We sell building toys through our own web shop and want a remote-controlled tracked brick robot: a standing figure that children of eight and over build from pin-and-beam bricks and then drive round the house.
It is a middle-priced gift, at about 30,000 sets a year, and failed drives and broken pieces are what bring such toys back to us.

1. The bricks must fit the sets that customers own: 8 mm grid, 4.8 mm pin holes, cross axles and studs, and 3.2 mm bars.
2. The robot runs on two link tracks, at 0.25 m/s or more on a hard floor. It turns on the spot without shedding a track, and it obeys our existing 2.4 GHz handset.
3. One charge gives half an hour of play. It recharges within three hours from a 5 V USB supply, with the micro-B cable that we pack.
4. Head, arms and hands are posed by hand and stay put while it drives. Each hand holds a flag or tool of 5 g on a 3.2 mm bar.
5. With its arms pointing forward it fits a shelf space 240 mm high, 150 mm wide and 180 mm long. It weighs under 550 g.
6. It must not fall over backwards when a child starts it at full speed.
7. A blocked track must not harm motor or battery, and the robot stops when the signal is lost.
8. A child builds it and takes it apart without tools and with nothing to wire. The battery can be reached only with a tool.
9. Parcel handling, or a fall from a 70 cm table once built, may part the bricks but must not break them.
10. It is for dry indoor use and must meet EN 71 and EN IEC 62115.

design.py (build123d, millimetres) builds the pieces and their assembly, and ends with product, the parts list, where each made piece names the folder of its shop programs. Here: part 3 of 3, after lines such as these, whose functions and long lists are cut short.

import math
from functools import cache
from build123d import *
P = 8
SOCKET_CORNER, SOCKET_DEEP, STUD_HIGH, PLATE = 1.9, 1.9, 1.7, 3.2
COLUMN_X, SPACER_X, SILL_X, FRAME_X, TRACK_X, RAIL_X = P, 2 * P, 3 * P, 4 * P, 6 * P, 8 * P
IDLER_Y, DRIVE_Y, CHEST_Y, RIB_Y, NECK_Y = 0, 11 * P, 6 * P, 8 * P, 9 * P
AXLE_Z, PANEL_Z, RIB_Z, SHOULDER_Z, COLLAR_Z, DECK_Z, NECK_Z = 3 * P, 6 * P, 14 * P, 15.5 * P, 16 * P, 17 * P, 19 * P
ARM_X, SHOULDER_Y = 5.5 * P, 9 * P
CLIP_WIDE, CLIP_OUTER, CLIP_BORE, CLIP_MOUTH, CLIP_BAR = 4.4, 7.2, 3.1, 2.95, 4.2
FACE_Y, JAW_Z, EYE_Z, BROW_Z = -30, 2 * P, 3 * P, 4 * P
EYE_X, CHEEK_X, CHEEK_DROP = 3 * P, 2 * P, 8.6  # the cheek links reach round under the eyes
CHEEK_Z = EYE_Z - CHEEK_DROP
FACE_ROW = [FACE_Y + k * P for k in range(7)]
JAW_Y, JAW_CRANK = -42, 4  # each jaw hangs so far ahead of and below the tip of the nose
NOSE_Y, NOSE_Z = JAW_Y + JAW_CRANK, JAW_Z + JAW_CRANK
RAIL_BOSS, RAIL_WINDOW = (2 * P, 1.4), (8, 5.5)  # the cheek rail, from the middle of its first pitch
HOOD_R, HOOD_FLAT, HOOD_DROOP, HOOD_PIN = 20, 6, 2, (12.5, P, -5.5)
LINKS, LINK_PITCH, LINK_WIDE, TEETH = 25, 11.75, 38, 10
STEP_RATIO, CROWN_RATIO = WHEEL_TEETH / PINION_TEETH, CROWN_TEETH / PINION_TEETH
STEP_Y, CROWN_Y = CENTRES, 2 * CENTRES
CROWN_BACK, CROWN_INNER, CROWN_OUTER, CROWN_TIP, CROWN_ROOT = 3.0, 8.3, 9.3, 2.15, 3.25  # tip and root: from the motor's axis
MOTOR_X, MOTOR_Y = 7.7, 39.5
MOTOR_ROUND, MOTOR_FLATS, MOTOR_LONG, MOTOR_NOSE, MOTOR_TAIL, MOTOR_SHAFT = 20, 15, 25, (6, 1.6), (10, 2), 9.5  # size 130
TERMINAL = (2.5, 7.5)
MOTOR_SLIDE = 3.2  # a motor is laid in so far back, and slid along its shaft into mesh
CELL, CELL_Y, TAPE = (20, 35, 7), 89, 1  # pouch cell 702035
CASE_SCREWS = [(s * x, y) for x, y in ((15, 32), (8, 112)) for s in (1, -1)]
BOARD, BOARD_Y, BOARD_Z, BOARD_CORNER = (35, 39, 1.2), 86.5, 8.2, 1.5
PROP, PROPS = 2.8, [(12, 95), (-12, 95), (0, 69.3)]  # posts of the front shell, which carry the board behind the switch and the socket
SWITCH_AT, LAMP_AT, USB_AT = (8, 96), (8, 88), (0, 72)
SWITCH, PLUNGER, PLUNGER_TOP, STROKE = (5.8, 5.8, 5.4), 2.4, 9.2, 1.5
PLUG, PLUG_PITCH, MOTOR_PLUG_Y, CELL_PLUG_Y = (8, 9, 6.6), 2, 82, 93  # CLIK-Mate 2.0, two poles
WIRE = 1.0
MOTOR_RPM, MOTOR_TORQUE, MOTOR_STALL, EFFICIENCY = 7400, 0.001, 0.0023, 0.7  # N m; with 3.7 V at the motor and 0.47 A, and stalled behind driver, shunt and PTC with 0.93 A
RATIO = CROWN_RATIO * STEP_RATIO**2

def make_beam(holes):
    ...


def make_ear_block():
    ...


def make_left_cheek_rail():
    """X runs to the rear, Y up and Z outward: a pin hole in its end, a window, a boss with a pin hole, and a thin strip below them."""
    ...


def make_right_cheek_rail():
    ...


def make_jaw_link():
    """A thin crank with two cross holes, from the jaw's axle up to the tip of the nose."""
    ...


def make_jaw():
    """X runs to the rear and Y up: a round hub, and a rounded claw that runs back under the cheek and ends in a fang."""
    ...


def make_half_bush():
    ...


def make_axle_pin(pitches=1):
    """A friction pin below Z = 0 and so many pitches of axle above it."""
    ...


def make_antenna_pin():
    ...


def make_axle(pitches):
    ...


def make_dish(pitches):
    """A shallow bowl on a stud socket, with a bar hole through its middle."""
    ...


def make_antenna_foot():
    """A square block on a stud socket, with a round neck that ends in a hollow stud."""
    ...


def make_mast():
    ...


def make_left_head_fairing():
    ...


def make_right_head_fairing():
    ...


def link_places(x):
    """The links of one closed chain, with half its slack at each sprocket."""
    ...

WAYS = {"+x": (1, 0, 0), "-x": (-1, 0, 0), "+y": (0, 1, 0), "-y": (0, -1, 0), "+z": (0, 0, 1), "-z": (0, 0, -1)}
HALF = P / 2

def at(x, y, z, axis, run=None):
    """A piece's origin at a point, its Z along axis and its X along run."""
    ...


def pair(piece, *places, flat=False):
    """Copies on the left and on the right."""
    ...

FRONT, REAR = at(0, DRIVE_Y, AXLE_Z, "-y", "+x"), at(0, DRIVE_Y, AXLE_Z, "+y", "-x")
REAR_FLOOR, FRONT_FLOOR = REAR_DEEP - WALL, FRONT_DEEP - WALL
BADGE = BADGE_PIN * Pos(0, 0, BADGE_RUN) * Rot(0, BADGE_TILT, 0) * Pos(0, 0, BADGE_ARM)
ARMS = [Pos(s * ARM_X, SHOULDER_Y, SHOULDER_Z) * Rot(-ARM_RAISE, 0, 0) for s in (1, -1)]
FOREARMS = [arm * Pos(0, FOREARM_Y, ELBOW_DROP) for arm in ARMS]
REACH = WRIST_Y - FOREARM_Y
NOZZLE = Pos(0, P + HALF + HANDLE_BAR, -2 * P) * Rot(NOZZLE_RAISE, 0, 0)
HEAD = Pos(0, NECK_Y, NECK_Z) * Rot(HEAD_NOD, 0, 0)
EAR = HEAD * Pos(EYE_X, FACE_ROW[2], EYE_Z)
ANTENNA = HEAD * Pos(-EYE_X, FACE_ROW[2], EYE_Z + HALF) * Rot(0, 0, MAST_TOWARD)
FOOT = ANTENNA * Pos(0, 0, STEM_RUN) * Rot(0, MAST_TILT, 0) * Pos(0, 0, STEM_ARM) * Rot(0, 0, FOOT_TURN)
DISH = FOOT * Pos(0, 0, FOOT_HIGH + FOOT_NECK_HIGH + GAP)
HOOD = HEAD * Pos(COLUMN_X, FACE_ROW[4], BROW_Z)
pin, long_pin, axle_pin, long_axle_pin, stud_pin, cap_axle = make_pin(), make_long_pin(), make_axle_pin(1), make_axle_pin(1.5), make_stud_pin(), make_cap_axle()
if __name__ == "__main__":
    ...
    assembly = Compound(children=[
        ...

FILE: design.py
        HEAD * at(-COLUMN_X, FACE_ROW[2], CHEEK_Z - CHEEK_DROP, "+y") * make_beam(3),  # White beam 3
        HEAD * at(CHEEK_X, FACE_ROW[2], CHEEK_Z, "+x") * make_left_cheek_rail(),  # White left cheek rail
        HEAD * at(-CHEEK_X, FACE_ROW[2], CHEEK_Z, "+x") * make_right_cheek_rail(),  # White right cheek rail
        *pair(stud_pin, HEAD * at(CHEEK_X + HALF, FACE_ROW[2] + RAIL_BOSS[0], CHEEK_Z + RAIL_BOSS[1], "+x")),  # Black stud pin
        HEAD * at(0, NOSE_Y, NOSE_Z, "+x") * make_axle(2),  # Red axle 2
        *pair(make_jaw_link(), HEAD * at(0.75 * P, JAW_Y, JAW_Z, "+x"), flat=True),  # White jaw link
        *pair(make_axle(2), HEAD * at(1.5 * P, JAW_Y, JAW_Z, "+x")),  # White axle 2
        *pair(make_jaw(), HEAD * at(1.5 * P, JAW_Y, JAW_Z, "+x"), flat=True),  # White jaw
        *pair(make_half_bush(), HEAD * at(2.25 * P, JAW_Y, JAW_Z, "+x")),  # Black half bush
        *pair(pin, EAR * at(-P, -HALF, 0, "+y")),  # Black pin
        *pair(make_ear_block(), EAR * at(0, 0, 0, "+z", "-x")),  # White ear block
        EAR * Pos(0, 0, HALF) * make_axle_pin(0.5),  # Tan short axle pin
        ANTENNA * make_antenna_pin(),  # Black antenna pin
        FOOT * make_antenna_foot(),  # Dark grey antenna foot
        DISH * make_dish(3),  # Dark grey dish 3
        DISH * Pos(0, 0, PLATE) * make_mast(),  # Grey mast
        *[HEAD * at(0, FACE_ROW[k], BROW_Z, "+x") * make_axle(3) for k in (4, 6)],  # Grey axle 3
        HOOD * make_left_head_fairing(),  # White left head fairing
        Pos(-2 * COLUMN_X, 0, 0) * HOOD * make_right_head_fairing(),  # White right head fairing
        *pair(stud_pin, HOOD * Pos(HOOD_PIN) * at(HALF, 0, 0, "+x")),  # Blue stud pin
    ])

    COLOURS = {
        "White": "#f4f3f1 plastic", "Black": "#1b1b1c plastic", "Grey": "#b4b5b6 plastic", "Dark grey": "#58595b plastic", "Orange": "#ff8c42 plastic",
        "Brown": "#8a4a14 plastic", "Tan": "#c4ae80 plastic", "Blue": "#1e3f96 plastic", "Red": "#e8231e plastic", "Amber": "#e89a10 clear", "Clear": "clear",
    }
    ACETAL, NYLON = "acetal (POM)", "PA6"

    def brick(name):
        """A brick's name is its colour and its shape. Axles, and all that has a split pin, spring and are of acetal."""
        colour = next(c for c in COLOURS if name.startswith(c + " "))
        shape = name[len(colour) + 1:]
        springy = shape.rstrip(" 0123456789").endswith(("pin", "axle", "hub piece", "clip", "bar handle"))
        return {"folder": shape.replace(" ", "_"), "material": "PC" if shape == "lens" else ACETAL if springy else "ABS", "finish": COLOURS[colour]}

    def moulded(folder, material, colour):
        return {"folder": folder, "material": material, "finish": COLOURS[colour]}

    BRICKS = [
        "Dark grey antenna foot", "Black antenna pin", "White arm link", "Black axle 2", "Red axle 2", "White axle 2", "Grey axle 3", "Grey axle 7",
        "Blue axle pin", "Grey axle pin", "White badge", "White badge pin", "Grey bar handle", "Dark grey beam 1", "Black beam 2", "White beam 2",
        "White beam 3", "Orange beam 4", "Black beam 5", "Dark grey beam 5", "White beam 5", "Black beam 6", "Orange beam 6", "Dark grey beam 7",
        "Dark grey beam 9", "Black beam 11", "Grey beam 11", "White beam 11", "White beam 13", "Grey brow", "White bumper cap", "Black bush",
        "Grey bush", "White bush", "Black cap axle", "Orange cap axle", "Dark grey cap pin", "Grey cheek link", "White cheek link", "Dark grey clip",
        "Dark grey clip holder", "Dark grey collar block", "White cone", "Dark grey corner beam", "Orange corner beam", "White corner beam",
        "Black cross beam", "Dark grey cross block 2", "Grey cross block 2", "Black cross block 3", "White cross block 3", "Grey deck block",
        "Grey deck fin", "Grey dish 2", "Dark grey dish 3", "White ear block", "White elbow", "Black end connector", "Grey end connector",
        "White end connector", "Black eye pin", "Grey frame table", "Black half bush", "Brown hub piece", "Black idler axle", "White jaw",
        "White jaw link", "Grey lamp bracket", "White left cheek rail", "White left chest fairing", "White left head fairing",
        "Black left side panel", "Amber lens", "Clear lens", "Black long axle pin", "Red long axle pin", "Black long pin", "Blue long pin",
        "Grey mast", "Black mixed beam 2", "Orange mixed beam 5", "White neck base", "Grey neck link", "White nose", "Grey nozzle", "Black pin",
        "Tan pin", "Black pivot pin", "White right cheek rail", "White right chest fairing", "White right head fairing", "Black right side panel",
        "Black rod axle", "Grey round plate", "Tan round plate", "Tan short axle pin", "Black short cap axle", "White shoulder block",
        "Orange shoulder panel", "Grey stop axle", "Black stop pin", "White straight connector", "Black stud pin", "Blue stud pin", "Grey stud pin",
        "Black tail beam", "White thin beam 2", "White thin beam 4", "Orange thin beam 5", "White tile",
    ]
    BODIES = {
        "frame": ["Front shell-1"],
        "left drive": ["Output gear-1", "Sprocket-1", "Grey axle 7-1", "Grey bush-1", "Brown hub piece-1"],
        "right drive": ["Output gear-2", "Sprocket-2", "Grey axle 7-2", "Grey bush-2", "Brown hub piece-2"],
        "left step gear": ["Step gear-1"],
        "right step gear": ["Step gear-2"],
        "left crown gear": ["Crown gear-1"],
        "right crown gear": ["Crown gear-2"],
        "left rotor": ["Motor pinion-1", "Motor shaft-1"],
        "right rotor": ["Motor pinion-2", "Motor shaft-2"],
        "button": ["Switch plunger-1", "Button-1"],
        "left idler": ["Idler-1", "Black idler axle-1", "Grey bush-3", "Brown hub piece-3"],
        "right idler": ["Idler-2", "Black idler axle-2", "Grey bush-4", "Brown hub piece-4"],
        "left upper arm": ["Black long axle pin-1", "Black half bush-1", "White shoulder block-1", "White thin beam 2-1", "White thin beam 4-1",
            "Red axle 2-3", "Red axle 2-5", "Red axle 2-7", "Black cross beam-1", "Black short cap axle-1", "Black short cap axle-3", "White elbow-1",
            "Grey end connector-1", "White arm link-1", "Red long axle pin-1", "Grey bush-5", "Grey bush-7", "Grey bar handle-1", "Dark grey clip-1",
            "Grey nozzle-1"],
        "right upper arm": ["Black long axle pin-2", "Black half bush-2", "White shoulder block-2", "White thin beam 2-2", "White thin beam 4-2",
            "Red axle 2-4", "Red axle 2-6", "Red axle 2-8", "Black cross beam-2", "Black short cap axle-2", "Black short cap axle-4", "White elbow-2",
            "Grey end connector-2", "White arm link-2", "Red long axle pin-2", "Grey bush-6", "Grey bush-8", "Grey bar handle-2", "Dark grey clip-2",
            "Grey nozzle-2"],
        "left forearm": ["Black pivot pin-1", "White tile-1", "White tile-3", "Black beam 2-1", "Black beam 2-3", "Orange corner beam-1",
            "Orange corner beam-3", "Orange beam 4-1", "Orange mixed beam 5-1", "Black long pin-16", "Black long pin-18", "Black long pin-20",
            "Orange thin beam 5-1", "Orange thin beam 5-3", "Black axle 2-1", "Black axle 2-3", "Black rod axle-1", "Black rod axle-3",
            "Dark grey beam 1-1", "Black cap axle-1", "Black cap axle-3", "Dark grey clip holder-1"],
        "right forearm": ["Black pivot pin-2", "White tile-2", "White tile-4", "Black beam 2-2", "Black beam 2-4", "Orange corner beam-2",
            "Orange corner beam-4", "Orange beam 4-2", "Orange mixed beam 5-2", "Black long pin-17", "Black long pin-19", "Black long pin-21",
            "Orange thin beam 5-2", "Orange thin beam 5-4", "Black axle 2-2", "Black axle 2-4", "Black rod axle-2", "Black rod axle-4",
            "Dark grey beam 1-2", "Black cap axle-2", "Black cap axle-4", "Dark grey clip holder-2"],
        "left hand": ["Dark grey clip-3"],
        "right hand": ["Dark grey clip-4"],
        "head": ["Grey neck link-1", "White nose-1", "White cross block 3-3", "White cross block 3-4", "White beam 3-2", "White beam 3-3",
            "Black long pin-22", "Black long pin-23", "Black long pin-24", "Dark grey beam 7-2", "Grey stud pin-5", "Grey stud pin-6", "Clear lens-1",
            "Clear lens-2", "Dark grey beam 1-3", "Dark grey beam 1-4", "Black long pin-25", "Black long pin-26", "Grey brow-1", "Grey brow-2",
            "Dark grey cap pin-4", "Dark grey cap pin-5", "Grey cheek link-1", "Grey cheek link-2", "White cheek link-1", "White cheek link-2",
            "Blue long pin-12", "Blue long pin-13", "Blue long pin-14", "Blue long pin-15", "Black pin-25", "Black pin-26", "Black pin-27",
            "Black pin-28", "White beam 3-4", "White left cheek rail-1", "White right cheek rail-1", "Black stud pin-1", "Black stud pin-2",
            "Red axle 2-9", "White jaw link-1", "White jaw link-2", "White axle 2-1", "White axle 2-2", "White jaw-1", "White jaw-2",
            "Black half bush-3", "Black half bush-4", "Black pin-29", "Black pin-30", "White ear block-1", "White ear block-2",
            "Tan short axle pin-1", "Black antenna pin-1", "Dark grey antenna foot-1", "Dark grey dish 3-1", "Grey mast-1", "Grey axle 3-6",
            "Grey axle 3-7", "White left head fairing-1", "White right head fairing-1", "Blue stud pin-1", "Blue stud pin-2"],
    }
    SNAPS = {  # each lipped pin, and the holes that it has snapped through
        "Brown hub piece-1": ["Sprocket-1"], "Brown hub piece-2": ["Sprocket-2"], "Brown hub piece-3": ["Idler-1"], "Brown hub piece-4": ["Idler-2"],
        "Blue axle pin-1": ["Grey cross block 2-1"], "Grey axle pin-2": ["Grey cross block 2-6"], "Blue axle pin-3": ["Grey cross block 2-3"],
        "Grey axle pin-4": ["Grey cross block 2-8"], "Grey axle pin-1": ["Grey cross block 2-5"], "Blue axle pin-2": ["Grey cross block 2-2"],
        "Grey axle pin-3": ["Grey cross block 2-7"], "Blue axle pin-4": ["Grey cross block 2-4"],
        "Black pin-1": ["White beam 13-1", "Black cross block 3-1"], "Black pin-2": ["White beam 13-2", "Black cross block 3-2"],
        "Black pin-3": ["White beam 13-1", "Black tail beam-1"], "Black pin-4": ["White beam 13-2", "Black tail beam-2"],

        "Black pin-5": ["Rear shell-1", "Black tail beam-1"], "Black pin-6": ["Rear shell-1", "Black tail beam-2"],
        "Blue long pin-1": ["Front shell-1", "White beam 13-1"], "Blue long pin-2": ["Front shell-1", "White beam 13-2"],
        "Blue long pin-3": ["Black cross block 3-3", "White beam 11-1"], "Blue long pin-4": ["Black cross block 3-4", "White beam 11-2"],
        "Dark grey cap pin-1": ["Grey cross block 2-9"], "Dark grey cap pin-2": ["Grey cross block 2-10"],
        "Blue long pin-5": ["Black cross block 3-1", "Black beam 11-1"], "Blue long pin-6": ["Black cross block 3-2", "Black beam 11-2"],
        "Blue long pin-7": ["Black cross block 3-3", "Black beam 11-1"], "Blue long pin-8": ["Black cross block 3-4", "Black beam 11-2"],
        "Blue axle pin-5": ["Black beam 11-1"], "Blue axle pin-6": ["Black beam 11-2"], "Blue axle pin-7": ["Black beam 11-1"],
        "Blue axle pin-8": ["Black beam 11-2"], "Tan pin-1": ["Black left side panel-1", "White bumper cap-1"],
        "Tan pin-2": ["Black right side panel-1", "White bumper cap-2"], "Black pin-7": ["Black left side panel-1", "Black beam 5-1"],
        "Black pin-8": ["Black right side panel-1", "Black beam 5-2"], "Black pin-9": ["Black left side panel-1", "Black beam 5-1"],
        "Black pin-10": ["Black right side panel-1", "Black beam 5-2"], "Brown hub piece-5": ["Black left side panel-1"],
        "Brown hub piece-6": ["Black right side panel-1"], "Dark grey cap pin-3": ["White beam 2-1"],
        "Black long pin-1": ["White beam 11-1", "White beam 11-2"], "Black long pin-2": ["White beam 11-1", "White beam 11-2"],
        "Black long pin-3": ["White beam 11-1", "White beam 11-2"], "Black long pin-4": ["White beam 11-1", "White beam 11-2"],
        "Black long pin-5": ["White beam 11-1", "White beam 11-2"], "Black long pin-6": ["White beam 11-1", "White beam 11-2"],
        "Black long pin-7": ["White cross block 3-1", "White cross block 3-2"], "Black pin-11": ["White cross block 3-1", "Dark grey beam 9-1"],
        "Black pin-12": ["Dark grey beam 9-1", "White beam 2-2"], "Black pin-13": ["White cross block 3-2", "Dark grey beam 9-1"],
        "White badge pin-1": ["White beam 2-2"], "Blue long pin-9": ["White left chest fairing-1", "Dark grey cross block 2-1"],
        "Blue long pin-10": ["White right chest fairing-1", "Dark grey cross block 2-2"], "Grey axle pin-5": ["Dark grey corner beam-1"],
        "Grey axle pin-6": ["Dark grey corner beam-2"], "Black pin-14": ["Front shell-1", "Dark grey corner beam-1"],
        "Black pin-15": ["Front shell-1", "Dark grey corner beam-2"], "Black pin-16": ["Dark grey collar block-1", "Grey lamp bracket-1"],
        "Black pin-17": ["Dark grey collar block-1", "Grey lamp bracket-2"], "Grey stud pin-1": ["Grey lamp bracket-1"],
        "Grey stud pin-2": ["Grey lamp bracket-2"], "Grey stud pin-3": ["Grey lamp bracket-1"], "Grey stud pin-4": ["Grey lamp bracket-2"],
        "Grey axle pin-7": ["Dark grey collar block-1"], "Grey axle pin-8": ["White end connector-5"],
        "Blue axle pin-9": ["Dark grey collar block-1"], "Blue axle pin-10": ["Dark grey collar block-1"],
        "Black pin-18": ["Black end connector-1", "Dark grey beam 5-1"], "Black pin-19": ["Black end connector-2", "Dark grey beam 5-1"],
        "Black pin-20": ["Dark grey collar block-1", "Dark grey beam 7-1"], "Black pin-21": ["Dark grey collar block-1", "Dark grey beam 7-1"],
        "Black pin-22": ["Dark grey collar block-1", "Grey deck block-1"], "Black pin-23": ["Dark grey collar block-1", "Grey deck block-2"],
        "Black long pin-8": ["Front shell-1", "Grey deck block-1"], "Black long pin-9": ["Front shell-1", "Grey deck block-2"],
        "Black long pin-10": ["Rear shell-1", "Grey deck block-1"], "Black long pin-11": ["Rear shell-1", "Grey deck block-2"],
        "Black long pin-12": ["Front shell-1", "Black beam 6-1"], "Black long pin-13": ["Front shell-1", "Black beam 6-2"],
        "Black long pin-14": ["Rear shell-1", "Black beam 6-1"], "Black long pin-15": ["Rear shell-1", "Black beam 6-2"],
        "Blue axle pin-11": ["Grey deck block-1"], "Blue axle pin-12": ["Grey deck block-2"], "Blue axle pin-13": ["Grey deck block-1"],
        "Blue axle pin-14": ["Grey deck block-2"], "Black pin-24": ["Dark grey beam 5-1", "White neck base-1"],
        "Blue long pin-11": ["Black eye pin-1", "Black eye pin-2"], "Red long axle pin-1": ["White arm link-1"],
        "Red long axle pin-2": ["White arm link-2"], "Grey bar handle-1": ["White arm link-1", "Dark grey clip-1"],
        "Grey bar handle-2": ["White arm link-2", "Dark grey clip-2"], "Dark grey clip-1": ["Grey nozzle-1"], "Dark grey clip-2": ["Grey nozzle-2"],
        "Black long pin-16": ["Black beam 2-1", "Black beam 2-3"], "Black long pin-17": ["Black beam 2-2", "Black beam 2-4"],
        "Black long pin-18": ["Orange corner beam-1", "Orange corner beam-3"], "Black long pin-19": ["Orange corner beam-2", "Orange corner beam-4"],
        "Black long pin-20": ["Orange corner beam-1", "Orange corner beam-3"], "Black long pin-21": ["Orange corner beam-2", "Orange corner beam-4"],
        "Black long pin-22": ["White cross block 3-3", "White cross block 3-4"], "Black long pin-23": ["White beam 3-2", "White beam 3-3"],
        "Black long pin-24": ["White beam 3-2", "White beam 3-3"], "Grey stud pin-5": ["Dark grey beam 7-2"],
        "Grey stud pin-6": ["Dark grey beam 7-2"], "Black long pin-25": ["White cross block 3-3", "Grey brow-1"],
        "Black long pin-26": ["White cross block 3-4", "Grey brow-2"], "Blue long pin-12": ["White cross block 3-3", "Grey cheek link-1"],
        "Blue long pin-13": ["White cross block 3-4", "Grey cheek link-2"], "Black pin-29": ["Dark grey beam 7-2", "White ear block-1"],
        "Black pin-30": ["Dark grey beam 7-2", "White ear block-2"], "Blue stud pin-1": ["White left head fairing-1"],
        "Blue stud pin-2": ["White right head fairing-1"], "Black stop pin-1": ["Dark grey corner beam-1"],
        "Black stop pin-2": ["Dark grey corner beam-2"], "Black eye pin-1": ["Dark grey beam 5-1"], "Dark grey cap pin-4": ["Grey brow-1"],
        "Blue long pin-14": ["Grey cheek link-1", "White left cheek rail-1"], "Black pin-25": ["Grey cheek link-1", "White cheek link-1"],
        "Black pin-27": ["White cheek link-1", "White beam 3-4"], "Black stud pin-1": ["White left cheek rail-1"],
        "Black eye pin-2": ["Dark grey beam 5-1"], "Dark grey cap pin-5": ["Grey brow-2"],
        "Blue long pin-15": ["Grey cheek link-2", "White right cheek rail-1"], "Black pin-26": ["Grey cheek link-2", "White cheek link-2"],
        "Black pin-28": ["White cheek link-2", "White beam 3-4"], "Black stud pin-2": ["White right cheek rail-1"],
        "Tan short axle pin-1": ["White ear block-1"], "Black antenna pin-1": ["White ear block-2"],
    }
    PRESSES = {  # each axle, stud, shank or long pin's middle band, and the pieces that grip it
        "Rear shell-1": ["Grey deck fin-1", "Grey deck fin-2"], "Motor shaft-1": ["Motor pinion-1"], "Motor shaft-2": ["Motor pinion-2"],
        "Switch plunger-1": ["Button-1"], "Light guide-1": ["Rear shell-1"], "Grey axle 7-1": ["Output gear-1", "Sprocket-1", "Grey bush-1"],
        "Grey axle 7-2": ["Output gear-2", "Sprocket-2", "Grey bush-2"], "Black idler axle-1": ["Idler-1", "Grey bush-3"],
        "Black idler axle-2": ["Idler-2", "Grey bush-4"], "Grey axle 3-1": ["White end connector-1", "White straight connector-1", "White bush-1"],
        "Grey axle 3-2": ["White end connector-2", "White straight connector-2", "White bush-2"],
        "Grey axle 3-3": ["White end connector-3", "White straight connector-3", "White bush-3"],
        "Grey axle 3-4": ["White end connector-4", "White straight connector-4", "White bush-4"],
        "Red axle 2-1": ["White straight connector-1", "White straight connector-3"],
        "Red axle 2-2": ["White straight connector-2", "White straight connector-4"],
        "Grey stop axle-1": ["Black bush-1", "Grey cross block 2-1", "Grey cross block 2-5", "Grey cross block 2-9"],
        "Grey stop axle-2": ["Black bush-2", "Grey cross block 2-2", "Grey cross block 2-6", "Grey cross block 2-10"],
        "Grey stop axle-3": ["Black bush-3", "Grey cross block 2-3", "Grey cross block 2-7", "Black mixed beam 2-1"],
        "Grey stop axle-4": ["Black bush-4", "Grey cross block 2-4", "Grey cross block 2-8", "Black mixed beam 2-2"],
        "Blue axle pin-1": ["Grey frame table-1"], "Grey axle pin-2": ["Grey frame table-2"], "Blue axle pin-3": ["Grey frame table-1"],
        "Grey axle pin-4": ["Grey frame table-2"], "Grey axle pin-1": ["Grey frame table-1"], "Blue axle pin-2": ["Grey frame table-2"],
        "Grey axle pin-3": ["Grey frame table-1"], "Blue axle pin-4": ["Grey frame table-2"], "Blue axle pin-5": ["Black left side panel-1"],
        "Blue axle pin-6": ["Black right side panel-1"], "Blue axle pin-7": ["Black left side panel-1"],
        "Blue axle pin-8": ["Black right side panel-1"], "Grey axle 3-5": ["White corner beam-1"], "White badge pin-1": ["Tan round plate-1"],
        "Tan round plate-1": ["White badge-1"], "Grey axle pin-5": ["Dark grey cross block 2-1"], "Grey axle pin-6": ["Dark grey cross block 2-2"],
        "Orange cap axle-1": ["Dark grey corner beam-1"], "Orange cap axle-2": ["Dark grey corner beam-2"], "Grey stud pin-1": ["Grey round plate-1"],
        "Grey stud pin-2": ["Grey round plate-2"], "Grey stud pin-3": ["Grey round plate-3"], "Grey stud pin-4": ["Grey round plate-4"],
        "Grey round plate-1": ["Amber lens-1"], "Grey round plate-2": ["Amber lens-2"], "Grey round plate-3": ["Amber lens-3"],
        "Grey round plate-4": ["Amber lens-4"], "Grey axle pin-7": ["White end connector-5"], "Grey axle pin-8": ["White cone-1"],
        "White cone-1": ["Grey dish 2-1"], "Blue axle pin-9": ["Black end connector-1"], "Blue axle pin-10": ["Black end connector-2"],
        "Blue axle pin-11": ["Orange shoulder panel-1"], "Blue axle pin-12": ["Orange shoulder panel-2"],
        "Blue axle pin-13": ["Orange shoulder panel-1"], "Blue axle pin-14": ["Orange shoulder panel-2"],
        "Black long axle pin-1": ["Black half bush-1", "White shoulder block-1"],
        "Black long axle pin-2": ["Black half bush-2", "White shoulder block-2"],
        "Red axle 2-3": ["White shoulder block-1", "White thin beam 2-1", "White thin beam 4-1"],
        "Red axle 2-4": ["White shoulder block-2", "White thin beam 2-2", "White thin beam 4-2"],
        "Red axle 2-5": ["White thin beam 2-1", "White thin beam 4-1", "Black cross beam-1"],
        "Red axle 2-6": ["White thin beam 2-2", "White thin beam 4-2", "Black cross beam-2"],
        "Red axle 2-7": ["White elbow-1", "Grey end connector-1"], "Red axle 2-8": ["White elbow-2", "Grey end connector-2"],
        "Black short cap axle-1": ["White thin beam 4-1", "Black cross beam-1"],
        "Black short cap axle-2": ["White thin beam 4-2", "Black cross beam-2"], "Black short cap axle-3": ["White thin beam 4-1", "White elbow-1"],
        "Black short cap axle-4": ["White thin beam 4-2", "White elbow-2"], "Red long axle pin-1": ["Grey bush-5", "Grey bush-7"],
        "Red long axle pin-2": ["Grey bush-6", "Grey bush-8"],
        "Black pivot pin-1": ["White tile-1", "White tile-3", "Black beam 2-1", "Black beam 2-3"],
        "Black pivot pin-2": ["White tile-2", "White tile-4", "Black beam 2-2", "Black beam 2-4"],
        "Black axle 2-1": ["Orange thin beam 5-1", "Orange thin beam 5-3"], "Black axle 2-2": ["Orange thin beam 5-2", "Orange thin beam 5-4"],
        "Black axle 2-3": ["Orange thin beam 5-1", "Orange thin beam 5-3"], "Black axle 2-4": ["Orange thin beam 5-2", "Orange thin beam 5-4"],
        "Black cap axle-1": ["Orange corner beam-1", "Orange mixed beam 5-1"], "Black cap axle-2": ["Orange corner beam-2", "Orange mixed beam 5-2"],
        "Black cap axle-3": ["Orange corner beam-3", "Orange mixed beam 5-1"], "Black cap axle-4": ["Orange corner beam-4", "Orange mixed beam 5-2"],
        "Grey stud pin-5": ["Clear lens-1"], "Grey stud pin-6": ["Clear lens-2"], "Dark grey antenna foot-1": ["Dark grey dish 3-1"],
        "Grey mast-1": ["Dark grey dish 3-1"], "Grey axle 3-6": ["White nose-1", "White left head fairing-1", "White right head fairing-1"],
        "Grey axle 3-7": ["White nose-1", "White left head fairing-1", "White right head fairing-1"], "Blue long pin-1": ["Black tail beam-1"],
        "Blue long pin-2": ["Black tail beam-2"], "Blue long pin-3": ["Black mixed beam 2-1"], "Blue long pin-4": ["Black mixed beam 2-2"],
        "Blue long pin-5": ["Grey beam 11-1"], "Blue long pin-6": ["Grey beam 11-2"], "Blue long pin-7": ["Grey beam 11-1"],
        "Blue long pin-8": ["Grey beam 11-2"], "Black long pin-1": ["White beam 5-1"], "Black long pin-2": ["White beam 5-1"],
        "Black long pin-3": ["White beam 3-1"], "Black long pin-4": ["White beam 3-1"], "Black long pin-5": ["White beam 2-1"],
        "Black long pin-6": ["White corner beam-1"], "Black long pin-7": ["White corner beam-1"], "Blue long pin-9": ["Dark grey beam 9-1"],
        "Blue long pin-10": ["Dark grey beam 9-1"], "Black long pin-8": ["Orange beam 6-1"], "Black long pin-9": ["Orange beam 6-2"],
        "Black long pin-10": ["Orange beam 6-1"], "Black long pin-11": ["Orange beam 6-2"], "Black long pin-12": ["Black beam 5-3"],
        "Black long pin-13": ["Black beam 5-4"], "Black long pin-14": ["Black beam 5-3"], "Black long pin-15": ["Black beam 5-4"],
        "Black long pin-16": ["Orange beam 4-1"], "Black long pin-17": ["Orange beam 4-2"], "Black long pin-18": ["Orange beam 4-1"],
        "Black long pin-19": ["Orange beam 4-2"], "Black long pin-20": ["Dark grey clip holder-1"], "Black long pin-21": ["Dark grey clip holder-2"],
        "Black long pin-22": ["Grey neck link-1"], "Black long pin-23": ["Grey neck link-1"], "Black long pin-24": ["White nose-1"],
        "Black long pin-25": ["Dark grey beam 1-3"], "Black long pin-26": ["Dark grey beam 1-4"], "Blue long pin-12": ["Dark grey beam 7-2"],
        "Blue long pin-13": ["Dark grey beam 7-2"], "Black rod axle-1": ["Orange thin beam 5-1"], "Black rod axle-2": ["Orange thin beam 5-2"],
        "Black rod axle-3": ["Orange thin beam 5-3"], "Black rod axle-4": ["Orange thin beam 5-4"], "Black eye pin-1": ["White neck base-1"],
        "White arm link-1": ["White shoulder block-1"], "Blue long pin-14": ["White cheek link-1"],
        "White axle 2-1": ["White jaw link-1", "White jaw-1", "Black half bush-3"], "Black eye pin-2": ["White neck base-1"],
        "White arm link-2": ["White shoulder block-2"], "Blue long pin-15": ["White cheek link-2"],
        "White axle 2-2": ["White jaw link-2", "White jaw-2", "Black half bush-4"],
        "Red axle 2-9": ["White nose-1", "White jaw link-1", "White jaw link-2"], "Black antenna pin-1": ["Dark grey antenna foot-1"],
    }
    SLANTS = {"": Pos(), "arm ": ARMS[0], "nozzle ": ARMS[0] * NOZZLE, "badge ": BADGE, "head ": HEAD, "mast ": FOOT}

    def point(place):
        return list(place.position)

    def direction(place, way="+z"):
        return list((place * Pos(WAYS[way])).position - place.position)

    def put(way, travel, *copies):
        return {"put": list(copies), "from": direction(SLANTS[way[:-2]], way[-2:]), "travel": travel}

    def aside(way, travel, name, steps):
        return {"group": name, "steps": steps}, put(way, travel, "@" + name)

    BUILDING = [
        {"put": ["@core box"]},
        put("+x", 16, "Black long pin-8", "Black long pin-10"),
        put("+x", 24, "Orange beam 6-1"),
        put("+x", 16, "Grey deck block-1"),
        put("-z", 136, "Black pin-22"),
        put("-x", 16, "Black long pin-9", "Black long pin-11"),
        put("-x", 24, "Orange beam 6-2"),
        put("-x", 16, "Grey deck block-2"),
        put("-z", 136, "Black pin-23"),
        *aside("-z", 128, "collar block group", [
            {"put": ["Dark grey collar block-1"]},
            put("+y", 16, "Blue axle pin-9", "Blue axle pin-10"),
            put("+y", 16, "Black end connector-1", "Black end connector-2"),
        ]),
        put("+x", 32, "Black pin-5", "Blue long pin-1"),
        put("+x", 24, "Black tail beam-1"),
        put("+x", 24, "Black pin-3"),
        *aside("+x", 24, "left side panel group", [
            {"put": ["Grey beam 11-1"]},
            put("-z", 24, "Blue long pin-5"),
            put("+z", 16, "Black beam 11-1"),
            put("+z", 16, "Blue axle pin-5", "Blue axle pin-7"),
            put("+z", 16, "Black left side panel-1"),
            put("-z", 16, "Black cross block 3-1"),
            put("+x", 16, "Black pin-1"),
            put("+x", 16, "White beam 13-1"),
        ]),
        put("+x", 32, "Grey axle 7-1"),
        put("+x", 40, "Grey bush-1"),
        put("+x", 48, "Sprocket-1"),
        put("-x", 48, "Black idler axle-1"),
        put("+x", 40, "Grey bush-3"),
        put("+x", 32, "Idler-1", "Brown hub piece-1"),
        put("+x", 32, "Brown hub piece-3"),
        put("-z", 48, "Blue long pin-7"),
        put("-z", 32, "Black cross block 3-3"),
        *aside("+x", 64, "left stop axle group", [
            {"put": ["Grey stop axle-1"]},
            put("-x", 64, "White straight connector-1"),
            put("+y", 16, "Red axle 2-1"),
            put("+y", 16, "White straight connector-3"),
            put("+x", 64, "Grey stop axle-3"),
            *aside("-x", 56, "left track frame", [
                {"put": ["Grey frame table-1"]},
                put("-y", 16, "Blue axle pin-1", "Grey axle pin-1"),
                put("+y", 16, "Blue axle pin-3", "Grey axle pin-3"),
                put("-y", 16, "Grey cross block 2-1", "Grey cross block 2-5"),
                put("+y", 16, "Grey cross block 2-3", "Grey cross block 2-7"),
                put("-z", 16, "Black bush-1", "Black bush-3"),
            ]),
            put("-y", 16, "Grey axle 3-1"),
            put("-y", 24, "White bush-1"),
            put("-y", 16, "White end connector-1"),
            put("+y", 16, "Grey axle 3-3"),
            put("+y", 24, "White bush-3"),
            put("+y", 16, "White end connector-3"),
        ]),
        put("-x", 64, "Black mixed beam 2-1"),
        put("-x", 72, "Blue long pin-3"),
        put("-x", 56, "White beam 11-1"),
        *aside("-x", 80, "beam 9 group", [
            {"put": ["White corner beam-1"]},
            put("-x", 24, "Black long pin-7"),
            put("+x", 16, "White cross block 3-1"),
            put("-x", 32, "White cross block 3-2", "Black long pin-6"),
            put("+y", 32, "Black pin-11", "Black pin-13"),
            put("+y", 24, "Dark grey beam 9-1"),
        ]),
        *aside("-x", 56, "beam 5 group", [
            {"put": ["White beam 5-1"]},
            put("-x", 24, "Black long pin-1"),
        ]),
        *aside("-x", 56, "beam 3 group", [
            {"put": ["White beam 3-1"]},
            put("-x", 24, "Black long pin-3"),
        ]),
        *aside("-x", 56, "beam 2 group", [
            {"put": ["White beam 2-1"]},
            put("-x", 24, "Black long pin-5"),
        ]),
        put("-x", 32, "Black pin-6", "Blue long pin-2"),
        put("-x", 24, "Black tail beam-2"),
        put("-x", 56, "Black pin-4", "Black long pin-2", "Black long pin-4"),
        put("-x", 40, "White beam 11-2"),
        put("-x", 64, "Blue long pin-4", "Grey cross block 2-9"),
        put("-x", 32, "Black mixed beam 2-2"),
        *aside("-x", 32, "right side panel group", [
            {"put": ["Grey stop axle-2"]},
            put("+x", 64, "White straight connector-2"),
            put("+y", 16, "Red axle 2-2"),
            put("+y", 16, "White straight connector-4"),
            put("-x", 64, "Grey stop axle-4"),
            *aside("+x", 56, "right track frame", [
                {"put": ["Grey frame table-2"]},
                put("-y", 16, "Blue axle pin-2", "Grey axle pin-2"),
                put("+y", 16, "Blue axle pin-4", "Grey axle pin-4"),
                put("-y", 16, "Grey cross block 2-2", "Grey cross block 2-6"),
                put("+y", 16, "Grey cross block 2-4", "Grey cross block 2-8"),
                put("-z", 16, "Black bush-2", "Black bush-4"),
            ]),
            put("-y", 16, "Grey axle 3-2"),
            put("-y", 24, "White bush-2"),
            put("-y", 16, "White end connector-2"),
            put("+y", 16, "Grey axle 3-4"),
            put("+y", 24, "White bush-4"),
            put("+y", 16, "White end connector-4"),
            put("+x", 64, "Grey axle 7-2"),
            put("+x", 56, "Brown hub piece-2"),
            put("+x", 48, "Sprocket-2"),
            put("+x", 40, "Grey bush-2"),
            *aside("+x", 48, "right idler group", [
                {"put": ["White beam 13-2"]},
                put("+x", 48, "Black idler axle-2"),
                put("-x", 40, "Grey bush-4"),
                put("-x", 40, "Idler-2"),
                put("-x", 32, "Brown hub piece-4"),
            ]),
            put("+x", 32, "Black pin-2"),
            put("+x", 24, "Black cross block 3-2", "Black cross block 3-4"),
            put("+z", 32, "Blue long pin-6", "Blue long pin-8"),
            put("+z", 24, "Grey beam 11-2"),
            put("+z", 16, "Black beam 11-2"),
            put("+z", 16, "Blue axle pin-6", "Blue axle pin-8"),
            put("+z", 16, "Black right side panel-1"),
            put("+x", 16, "Grey cross block 2-10"),
        ]),
        put("-y", 64, "Dark grey cap pin-1", "Dark grey cap pin-2", "Tan pin-1", "Tan pin-2"),
        put("-y", 48, "White bumper cap-1", "White bumper cap-2"),
        put("+y", 16, "Black pin-7", "Black pin-8", "Black pin-9", "Black pin-10"),
        put("+y", 16, "Black beam 5-1", "Black beam 5-2"),
        put("+x", 88, "Brown hub piece-5", "Dark grey cap pin-3", "Grey axle 3-5"),
        put("-x", 56, "Brown hub piece-6"),
        put("-y", 96, "Black pin-12"),
        put("-y", 88, "White beam 2-2"),
        put("-y", 88, "White badge pin-1"),
        put("badge +z", 104, "Tan round plate-1"),
        put("badge +z", 96, "White badge-1"),
        put("+x", 64, "Black pin-14"),
        put("+x", 56, "Dark grey corner beam-1"),
        put("+x", 56, "Grey axle pin-5", "Black stop pin-1"),
        put("+x", 48, "Dark grey cross block 2-1"),
        put("-y", 104, "Blue long pin-9"),
        put("-y", 88, "White left chest fairing-1"),
        put("-x", 64, "Black pin-15"),
        put("-x", 56, "Dark grey corner beam-2"),
        put("-x", 56, "Grey axle pin-6", "Black stop pin-2"),
        put("-x", 48, "Dark grey cross block 2-2"),
        put("-y", 104, "Blue long pin-10"),
        put("-y", 88, "White right chest fairing-1", "Black pin-16", "Black pin-17"),
        put("+x", 56, "Orange cap axle-1"),
        put("-x", 56, "Orange cap axle-2"),
        put("-y", 80, "Grey lamp bracket-1", "Grey lamp bracket-2"),
        put("-y", 80, "Grey stud pin-1", "Grey stud pin-2", "Grey stud pin-3", "Grey stud pin-4"),
        put("-y", 72, "Grey round plate-1", "Grey round plate-2"),
        put("-y", 72, "Grey round plate-3", "Grey round plate-4"),
        put("-y", 64, "Amber lens-1", "Amber lens-2"),
        put("-y", 88, "Amber lens-3", "Amber lens-4", "Grey axle pin-7"),
        put("-y", 80, "White end connector-5"),
        put("+z", 32, "Grey axle pin-8"),
        put("+z", 24, "White cone-1"),
        put("+z", 32, "Grey dish 2-1", "Black pin-18", "Black pin-19"),
        put("+z", 32, "Dark grey beam 5-1", "Black pin-20", "Black pin-21"),
        put("+z", 24, "Dark grey beam 7-1"),
        put("+x", 64, "Black long pin-12", "Black long pin-14"),
        put("+x", 56, "Black beam 5-3"),
        put("-x", 64, "Black long pin-13", "Black long pin-15"),
        put("-x", 56, "Black beam 5-4"),
        put("+x", 48, "Black beam 6-1", "Blue axle pin-11", "Blue axle pin-13"),
        put("-x", 48, "Black beam 6-2", "Blue axle pin-12", "Blue axle pin-14"),
        *aside("+x", 48, "left arm", [
            {"put": ["Black long axle pin-1"]},
            put("+x", 16, "Black half bush-1"),
            put("+x", 16, "White shoulder block-1"),
            put("+x", 16, "Red axle 2-3"),
            put("-x", 16, "White thin beam 4-1"),
            put("-x", 24, "Black short cap axle-3"),
            put("+x", 16, "White elbow-1"),
            put("arm -y", 16, "Red axle 2-7"),
            put("arm -y", 16, "Grey end connector-1"),
            put("arm -z", 24, "Black pivot pin-1"),
            put("arm +z", 48, "Black beam 2-1"),
            *aside("arm -z", 32, "left beam 4 group", [
                {"put": ["Orange beam 4-1"]},
                put("arm -z", 24, "Black long pin-16"),
            ]),
            put("arm -z", 32, "Black long pin-18"),
            put("arm +z", 48, "Orange corner beam-1"),
            *aside("arm -z", 32, "left clip holder group", [
                {"put": ["Dark grey clip holder-1"]},
                put("arm -z", 24, "Black long pin-20"),
            ]),
            put("arm +z", 48, "Black cap axle-1"),
            put("arm -z", 24, "Orange mixed beam 5-1"),
            put("+x", 24, "Red axle 2-5"),
            put("+x", 24, "Black cross beam-1"),
            put("+x", 16, "White thin beam 2-1"),
            put("-x", 24, "Black short cap axle-1"),
            put("arm -z", 16, "White arm link-1"),
            put("arm +y", 16, "Red long axle pin-1"),
            put("arm +y", 16, "Grey bush-5"),
            put("arm +y", 24, "Grey bush-7", "Grey bar handle-1"),
            put("nozzle +y", 16, "Dark grey clip-1"),
            put("nozzle +y", 16, "Grey nozzle-1"),
            put("arm +z", 40, "White tile-1"),
            put("arm -z", 16, "Black beam 2-3"),
            put("arm -z", 16, "White tile-3", "Orange corner beam-3"),
            put("arm -z", 32, "Black axle 2-1"),
            put("arm +z", 48, "Orange thin beam 5-1"),
            put("arm +z", 40, "Black rod axle-1"),
            put("arm -z", 32, "Dark grey beam 1-1"),
            put("arm -z", 24, "Orange thin beam 5-3"),
            put("arm -z", 32, "Black axle 2-3", "Black cap axle-3", "Black rod axle-3"),
            put("arm -y", 16, "Dark grey clip-3"),
        ]),
        put("+x", 40, "Orange shoulder panel-1"),
        *aside("-x", 48, "right arm", [
            {"put": ["Black long axle pin-2"]},
            put("-x", 16, "Black half bush-2"),
            put("-x", 16, "White shoulder block-2"),
            put("-x", 16, "Red axle 2-4"),
            put("-x", 8, "White thin beam 4-2"),
            put("-x", 16, "Black short cap axle-4"),
            put("+x", 24, "White elbow-2"),
            put("arm -y", 16, "Red axle 2-8"),
            put("arm -y", 16, "Grey end connector-2"),
            put("arm -z", 24, "Black pivot pin-2"),
            put("arm +z", 48, "Black beam 2-2"),
            *aside("arm -z", 32, "right beam 4 group", [
                {"put": ["Orange beam 4-2"]},
                put("arm -z", 24, "Black long pin-17"),
            ]),
            put("arm -z", 32, "Black long pin-19"),
            put("arm +z", 48, "Orange corner beam-2"),
            *aside("arm -z", 32, "right clip holder group", [
                {"put": ["Dark grey clip holder-2"]},
                put("arm -z", 24, "Black long pin-21"),
            ]),
            put("arm +z", 48, "Black cap axle-2"),
            put("arm -z", 24, "Orange mixed beam 5-2"),
            put("-x", 24, "Red axle 2-6"),
            put("+x", 24, "Black cross beam-2"),
            put("+x", 16, "White thin beam 2-2"),
            put("-x", 16, "Black short cap axle-2"),
            put("arm -z", 16, "White arm link-2"),
            put("arm +y", 16, "Red long axle pin-2"),
            put("arm +y", 16, "Grey bush-6"),
            put("arm +y", 24, "Grey bush-8", "Grey bar handle-2"),
            put("nozzle +y", 16, "Dark grey clip-2"),
            put("nozzle +y", 16, "Grey nozzle-2"),
            put("arm +z", 40, "White tile-2"),
            put("arm -z", 16, "Black beam 2-4"),
            put("arm -z", 16, "White tile-4", "Orange corner beam-4"),
            put("arm -z", 32, "Black axle 2-2"),
            put("arm +z", 48, "Orange thin beam 5-2"),
            put("arm +z", 40, "Black rod axle-2"),
            put("arm -z", 32, "Dark grey beam 1-2"),
            put("arm -z", 24, "Orange thin beam 5-4"),
            put("arm -z", 32, "Black axle 2-4", "Black cap axle-4", "Black rod axle-4"),
            put("arm -y", 16, "Dark grey clip-4"),
        ]),
        put("-x", 40, "Orange shoulder panel-2"),
        put("+z", 24, "Grey deck fin-1", "Grey deck fin-2", "Black pin-24"),
        put("+z", 16, "White neck base-1"),
        *aside("+z", 24, "head", [
            {"put": ["Dark grey beam 7-2"]},
            put("head -y", 24, "Blue long pin-12"),
            put("head +y", 16, "White cross block 3-3"),
            *aside("-x", 48, "neck link group", [
                {"put": ["Grey neck link-1"]},
                put("-x", 24, "Black long pin-22"),
            ]),
            put("-x", 48, "Black long pin-23"),
            put("+x", 32, "White beam 3-2"),
            *aside("-x", 48, "nose group", [
                {"put": ["White nose-1"]},
                put("-x", 24, "Black long pin-24"),
            ]),
            put("-x", 48, "White cross block 3-4", "Blue long pin-11"),
            put("head -y", 40, "Blue long pin-13", "Grey stud pin-5", "Grey stud pin-6"),
            put("+x", 32, "Black eye pin-1"),
            put("-x", 32, "Black eye pin-2", "White beam 3-3"),
            *aside("head -y", 40, "cheeks and chin", [
                {"put": ["White beam 3-4"]},
                put("head -y", 16, "Black pin-27", "Black pin-28"),
                put("head -y", 16, "White cheek link-1", "White cheek link-2"),
                put("head -y", 24, "Black pin-25", "Black pin-26", "Blue long pin-14", "Blue long pin-15"),
                put("head -y", 16, "Grey cheek link-1", "Grey cheek link-2"),
            ]),
            put("head +y", 56, "Black pin-29", "Black pin-30"),
            put("head +y", 48, "White ear block-1", "White ear block-2"),
            put("head +y", 48, "White left cheek rail-1", "White right cheek rail-1"),
            put("+x", 16, "Black stud pin-1"),
            put("-x", 16, "Black stud pin-2"),
            put("head -y", 40, "Clear lens-1", "Clear lens-2", "Black long pin-25", "Black long pin-26"),
            put("head -y", 40, "Dark grey beam 1-3", "Dark grey beam 1-4"),
            put("head -y", 24, "Grey brow-1", "Grey brow-2"),
            put("head -y", 16, "Dark grey cap pin-4", "Dark grey cap pin-5"),
            put("+x", 40, "Red axle 2-9"),
            put("+x", 32, "White jaw link-1"),
            put("+x", 32, "White axle 2-1"),
            put("+x", 24, "White jaw-1"),
            put("+x", 16, "Black half bush-3"),
            put("-x", 32, "White jaw link-2"),
            put("-x", 32, "White axle 2-2"),
            put("-x", 24, "White jaw-2"),
            put("-x", 16, "Black half bush-4"),
            put("+x", 56, "Grey axle 3-6", "Grey axle 3-7"),
            put("+x", 40, "White left head fairing-1"),
            put("-x", 40, "White right head fairing-1"),
            put("+x", 24, "Blue stud pin-1"),
            put("-x", 24, "Blue stud pin-2"),
            put("head +z", 16, "Tan short axle pin-1", "Black antenna pin-1"),
            put("mast +z", 8, "Dark grey antenna foot-1"),
            put("mast +z", 8, "Dark grey dish 3-1"),
            put("mast +z", 8, "Grey mast-1"),
        ]),
    ]
    SIDES = ((1, "left", 1), (2, "right", -1))  # copy number, name, sign of x
    # Each track is a closed chain that travels with the teeth of its two wheels
    CHAINS = [[f"Track link-{first + k}" for k in range(LINKS)] for first in (1, LINKS + 1)]
    CORE_BOX = [
        {"put": ["Front shell-1"]},
        # A shaft is gripped in the middle, with a gear hung on each end
        put("+y", 24, "Output gear-1"),
        put("+y", 24, "Output gear-2"),
        *aside("+y", 24, "crown shaft", [{"put": ["Gear shaft-2"]}, put("+x", 24, "Crown gear-1"), put("-x", 24, "Crown gear-2")]),
        # The wheels on both sides of it turn freely, so it rolls into mesh as it is lowered
        *aside("+y", 24, "step shaft", [{"put": ["Gear shaft-1"]}, put("+x", 24, "Step gear-1"), put("-x", 24, "Step gear-2")]),
        *(step for n, side, _ in SIDES for step in (
            {"group": f"{side} motor", "steps": [{"put": [f"Motor-{n}", f"Motor shaft-{n}"]}, put("-z", 12, f"Motor pinion-{n}")]},
            {"put": [f"@{side} motor"], "path": [[0, 0, MOTOR_SLIDE], [0, 24, 0]]},
        )),
        put("+y", 16, "Foam tape-1"),
        put("+y", 16, "Cell-1"),
        # The leads are plugged in and hung round the front shell's posts before the lid goes on
        *aside("+y", 24, "lid", [
            {"put": ["Rear shell-1"]},
            put("-y", 24, "Light guide-1"),
            *aside("-y", 24, "fitted board", [
                {"put": ["Board-1"]},
                put("-y", 8, "Lead connector-1", "Lead connector-2", "Lead connector-3"),
                put("+y", 8, "Switch-1", "Switch plunger-1"),
                put("+y", 8, "Button-1"),
            ]),
            put("-y", 24, "Board screw-1", "Board screw-2"),
        ]),
        put("+y", 32, *(f"Case screw-{k + 1}" for k in range(len(CASE_SCREWS)))),
    ]

    def hinge(name, on, moves, place, way="+z", **more):
        return {"name": name, "type": "hinge", "on": on, "moves": moves, "at": point(place), "axis": direction(place, way), **more}

    def lead(colour, *places):
        return {"d": WIRE, "finish": COLOURS[colour], "through": [["frame", point(REAR * Pos(place)), direction(REAR, way)] for place, way in places]}

    # Where bricks touch: degrees from the pose as drawn, and the two that meet
    SHOULDER_RANGE, NECK_RANGE, ELBOW_OPEN = (-38.8, 20.5), (-78.7, 14.9), 24.1
    ELBOW_SHUT = {"left": (-81, "Dark grey clip holder-1", "White beam 2-1"), "right": (-114.1, "Orange beam 4-2", "Grey end connector-2")}
    INNER_LINK = {"left": "White thin beam 4-1", "right": "White thin beam 2-2"}
    joints, stops, couples, drives, cables = [], [], [], [], []
    plug_z, cell_z = BOARD_Z - PLUG[2] / 2, TAPE + CELL[2] / 2 - FRONT_FLOOR
    for n, side, s in SIDES:
        chain, forearm, shut = CHAINS[n - 1], FOREARMS[n - 1], ELBOW_SHUT[side]
        joints += [
            hinge(f"{side} drive", "frame", f"{side} drive", Pos(s * TRACK_X, DRIVE_Y, AXLE_Z), "+x"),
            hinge(f"{side} idler", "frame", f"{side} idler", Pos(s * TRACK_X, IDLER_Y, AXLE_Z), "+x"),
            hinge(f"{side} step gear", "frame", f"{side} step gear", Pos(s * MOTOR_X, DRIVE_Y, AXLE_Z + STEP_Y), "+x"),
            hinge(f"{side} crown gear", "frame", f"{side} crown gear", Pos(s * CROWN_BACK, DRIVE_Y, AXLE_Z + CROWN_Y), "+x"),
            hinge(f"{side} rotor", "frame", f"{side} rotor", Pos(s * MOTOR_X, DRIVE_Y, AXLE_Z + MOTOR_Y)),
            hinge(f"{side} shoulder", "frame", f"{side} upper arm", Pos(s * FRAME_X, SHOULDER_Y, SHOULDER_Z), "+x", range=SHOULDER_RANGE,
                  holds_by=[f"Black long axle pin-{n}", f"Black beam 6-{n}"]),
            hinge(f"{side} elbow", f"{side} upper arm", f"{side} forearm", forearm, range=(shut[0], ELBOW_OPEN), holds_by=[f"Black pivot pin-{n}", f"Grey end connector-{n}"]),
            hinge(f"{side} wrist", f"{side} forearm", f"{side} hand", forearm * Pos(0, REACH - P, 0), "-y", holds_by=[f"Dark grey clip-{n + 2}", f"Dark grey clip holder-{n}"]),
        ]
        stops += [
            {"joint": f"{side} shoulder", "at": SHOULDER_RANGE[0], "between": [f"White shoulder block-{n}", f"Orange shoulder panel-{n}"]},
            {"joint": f"{side} shoulder", "at": SHOULDER_RANGE[1], "between": [INNER_LINK[side], f"Black stop pin-{n}"]},
            {"joint": f"{side} elbow", "at": shut[0], "between": shut[1:]},
            {"joint": f"{side} elbow", "at": ELBOW_OPEN, "between": [f"Dark grey beam 1-{n}", f"Grey end connector-{n}"]},
        ]
        couples += [
            {"follows": f"{side} step gear", "drive": f"{side} drive", "ratio": -STEP_RATIO, "between": [f"Step gear-{n}", f"Output gear-{n}"]},
            {"follows": f"{side} crown gear", "drive": f"{side} step gear", "ratio": -STEP_RATIO, "between": [f"Crown gear-{n}", f"Step gear-{n}"]},
            {"follows": f"{side} rotor", "drive": f"{side} crown gear", "ratio": s * CROWN_RATIO, "between": [f"Motor pinion-{n}", f"Crown gear-{n}"]},
            *({"follows": f"{side} idler", "drive": f"{side} drive", "between": [f"Idler-{n}", f"Sprocket-{n}"], "belt": link} for link in chain),
        ]
        drives.append({"joint": f"{side} drive", "by": [f"Motor-{n}", f"Motor shaft-{n}"], "rated": round(MOTOR_TORQUE * RATIO * EFFICIENCY, 3),
                       "peak": round(MOTOR_STALL * RATIO * EFFICIENCY, 3), "speed": round(6 * MOTOR_RPM / RATIO)})
    # Each lead lies in a loop between cell and board, long enough to plug it in with the rear shell laid beside the front one; the motors' loops hang round two posts
    low, bend, (post_x, post_y) = cell_z + CELL[2] / 2 + 1.2, 3 * WIRE, PROPS[0]
    for pole, colour in ((1, "Red"), (-1, "Black")):
        for s in (-1, 1):
            x, turn, mouth = MOTOR_X - pole * PLUG_PITCH / 2, bend + (pole + 1) * WIRE / 2, MOTOR_PLUG_Y - PLUG[1] / 2
            cables.append(lead(colour, ((s * (MOTOR_X + pole * TERMINAL[0]), MOTOR_Y + MOTOR_LONG + MOTOR_TAIL[1], TERMINAL[1]), "+y"),
                               ((s * (post_x + turn), MOTOR_PLUG_Y, plug_z - WIRE), "+y"), ((s * (post_x + turn), post_y, low), "+y"),
                               ((s * post_x, post_y + turn, low), "-x" if s > 0 else "+x"), ((s * (post_x - turn), post_y, low), "-y"),
                               ((s * x, mouth, low), "-y"), ((s * x, mouth - bend, (low + plug_z) / 2), "+z"),
                               ((s * x, mouth, plug_z), "+y")))
        x, tab, foot, mouth = pole * PLUG_PITCH / 2, pole * CELL[0] / 5, CELL_Y - CELL[1] / 2, CELL_PLUG_Y + PLUG[1] / 2
        cables.append(lead(colour, ((tab, foot, cell_z), "-y"), ((tab, foot - bend, cell_z + bend), "+z"), ((tab, foot, cell_z + 2 * bend), "+y"), ((x, mouth + P, low), "+y"),
                           ((x, mouth + P + bend, (low + plug_z) / 2), "+z"), ((x, mouth + P, plug_z), "-y"), ((x, mouth, plug_z), "-y")))
    joints += [
        hinge("neck", "frame", "head", HEAD, "+x", range=NECK_RANGE, holds_by=["Blue long pin-11", "Grey neck link-1"]),
        {"name": "button", "type": "slide", "on": "frame", "moves": "button", "at": point(REAR * Pos(*SWITCH_AT, REAR_FLOOR)), "axis": [0, -1, 0], "range": [0, STROKE],
         "holds_by": ["Switch plunger-1", "Switch-1"]},
    ]
    stops += [
        {"joint": "neck", "at": NECK_RANGE[0], "between": ["White left head fairing-1", "Grey deck fin-1"]},
        {"joint": "neck", "at": NECK_RANGE[1], "between": ["White cheek link-1", "Grey dish 2-1"]},
        # The button's spring, latch and upper stop are inside the bought switch
        {"joint": "button", "at": STROKE, "between": ["Switch plunger-1", "Switch-1"]},
    ]
    MOTOR = "brushed DC motor 130, 3.7 V 1.7 W, 11000 rpm, with knurled 2 mm shaft and 100 nF suppression capacitor"
    SWITCH_UNIT = "latching push switch 5.8 x 5.8, 30 V 0.1 A"
    product = {
        "name": "Remote-controlled tracked brick robot",
        "yearly": 30000,

        "pieces": {
            **{name: brick(name) for name in BRICKS},
            "Track link": moulded("track_link", ACETAL, "Black"),
            "Sprocket": moulded("sprocket", "ABS", "Black"),
            "Idler": moulded("sprocket", "ABS", "Black"),
            "Front shell": moulded("front_shell", "ABS", "Black"),
            "Rear shell": moulded("rear_shell", "ABS", "Black"),
            "Output gear": moulded("output_gear", NYLON, "Orange"),
            "Step gear": moulded("step_gear", ACETAL, "White"),
            "Crown gear": moulded("crown_gear", NYLON, "White"),
            "Motor pinion": moulded("motor_pinion", ACETAL, "White"),
            "Button": moulded("button", "ABS", "Orange"),
            "Light guide": moulded("light_guide", "PC", "Clear"),
            "Board": {"folder": "board", "material": "FR4", "finish": "green plastic"},
            "Motor": {"bought": MOTOR, "material": "steel", "finish": "zinc steel", "grams": 17},
            "Motor shaft": {"bought": MOTOR, "material": "steel", "finish": "steel", "grams": 0.8},
            "Cell": {"bought": "lithium-ion pouch cell 702035, 3.7 V 500 mAh 10 C, with protection circuit and its own thermistor cut-off", "finish": "aluminium", "grams": 10},
            "Foam tape": {"bought": "double-sided foam tape 30 x 15 x 1", "material": "foam", "finish": "black rubber", "grams": 0.1},
            "Switch": {"bought": SWITCH_UNIT, "finish": "black plastic", "grams": 0.3},
            "Switch plunger": {"bought": SWITCH_UNIT, "finish": "blue plastic", "grams": 0.1},
            "Lead connector": {"bought": "CLIK-Mate 2.0 connector, 2 poles, 3 A, header and keyed plug", "finish": "white plastic", "grams": 0.4},
            "Gear shaft": {"bought": "ISO2338 2x36"},
            "Case screw": {"bought": "TAPPING 2.2x9.5"},
            "Board screw": {"bought": "TAPPING 2.2x9.5"},
        },
        "bodies": BODIES,
        "joins": [
            *([a, b, "snap"] for a, holes in SNAPS.items() for b in holes),
            *([a, b, "press"] for a, holes in PRESSES.items() for b in holes),
            *([a, b, "snap"] for chain in CHAINS for a, b in zip(chain, chain[1:] + chain[:1])),
            ["Foam tape-1", "Front shell-1", "glue"], ["Cell-1", "Foam tape-1", "glue"],
            *([part, "Board-1", "solder"] for part in ("Switch-1", "Lead connector-1", "Lead connector-2", "Lead connector-3")),
        ],
        "joints": joints,
        "stops": stops,
        "couples": couples,
        "drives": drives,
        # Each sprocket rolls on the lower run of its own track, whose links lie on the floor; it goes 117.5 a turn, and steers by running the two differently
        "rolls": {"along": [0, -1, 0], "wheels": [[f"{side} drive", f"Sprocket-{n}"] for n, side, _ in SIDES], "driven_by": "left drive"},
        "tools": [{"on": f"Dark grey clip-{n + 2}", "at": point(FOREARMS[n - 1] * Pos(0, REACH - P - HALF - CLIP_BAR, 0)), "payload_kg": 0.005} for n, _, _ in SIDES],
        # Rails: USB 5 V, 0.3 A, feeds only the charger U2. The cell, 3.7 V, reaches the board by two leads at J2, behind which lies the 3 A fuse F1, and gives 1 A, 2 A with both motors stalled.
        # The button's switch SW1 turns on Q1, which feeds both motor bridges and the regulator U3; switching off cuts the drives.
        # The 2.8 V rail, which stays up when the cell sags, 20 mA, feeds the radio controller U1 and the lamp D1.
        # Two MOSFET bridges (Q2 to Q7 and Q8 to Q13), each fed through a 0.5 A PTC (F2, F3), drive the left motor by two leads at J3 and the right by two at J4.
        # In each half bridge a resistor delays each gate's turn-on and a diode (D2 to D5) hastens the lower one's turn-off, which gives dead time on both edges.
        # At rest both leads lie at ground. A stalled motor takes 0.95 A.
        # U1 reads both motor currents at the shunts R4 and R5 and stops a motor that takes over 0.7 A for a second; it ramps every change of speed at 0.25 g.
        # There are no brakes, encoders or fans.
        "cables": cables,
        "order": [
            # The box comes closed from the factory; to open it, the bricks round it are pulled off and its four screws undone
            {"group": "core box", "steps": CORE_BOX},
            *BUILDING,
            *({"put": [link], "from": direction(place), "travel": 10} for chain, s in zip(CHAINS, (1, -1)) for link, place in zip(chain, link_places(s * TRACK_X))),
        ],
        "show": [
            {"move": {"button": STROKE}, "seconds": 0.3},
            {"light": True, "seconds": 0.3},
            {"move": {"left drive": 360, "right drive": 360, "neck": -20}, "seconds": 1.5, "steady": True},
            {"move": {"left shoulder": -35, "right shoulder": 15, "left wrist": 90, "right wrist": -90}, "seconds": 1},
            {"move": {"left shoulder": 15, "right shoulder": -35, "left elbow": 20, "right elbow": -45, "neck": 12}, "seconds": 1},
            {"move": {"left shoulder": 0, "right shoulder": 0, "left elbow": 0, "right elbow": 0, "left wrist": 0, "right wrist": 0, "neck": 0}, "seconds": 0.8},
            {"move": {"left drive": 0, "right drive": 0}, "seconds": 1.5, "steady": True},
        ],
        "spec": {"grams": 450, "volts": 3.7, "run_hours": 0.5},
    }
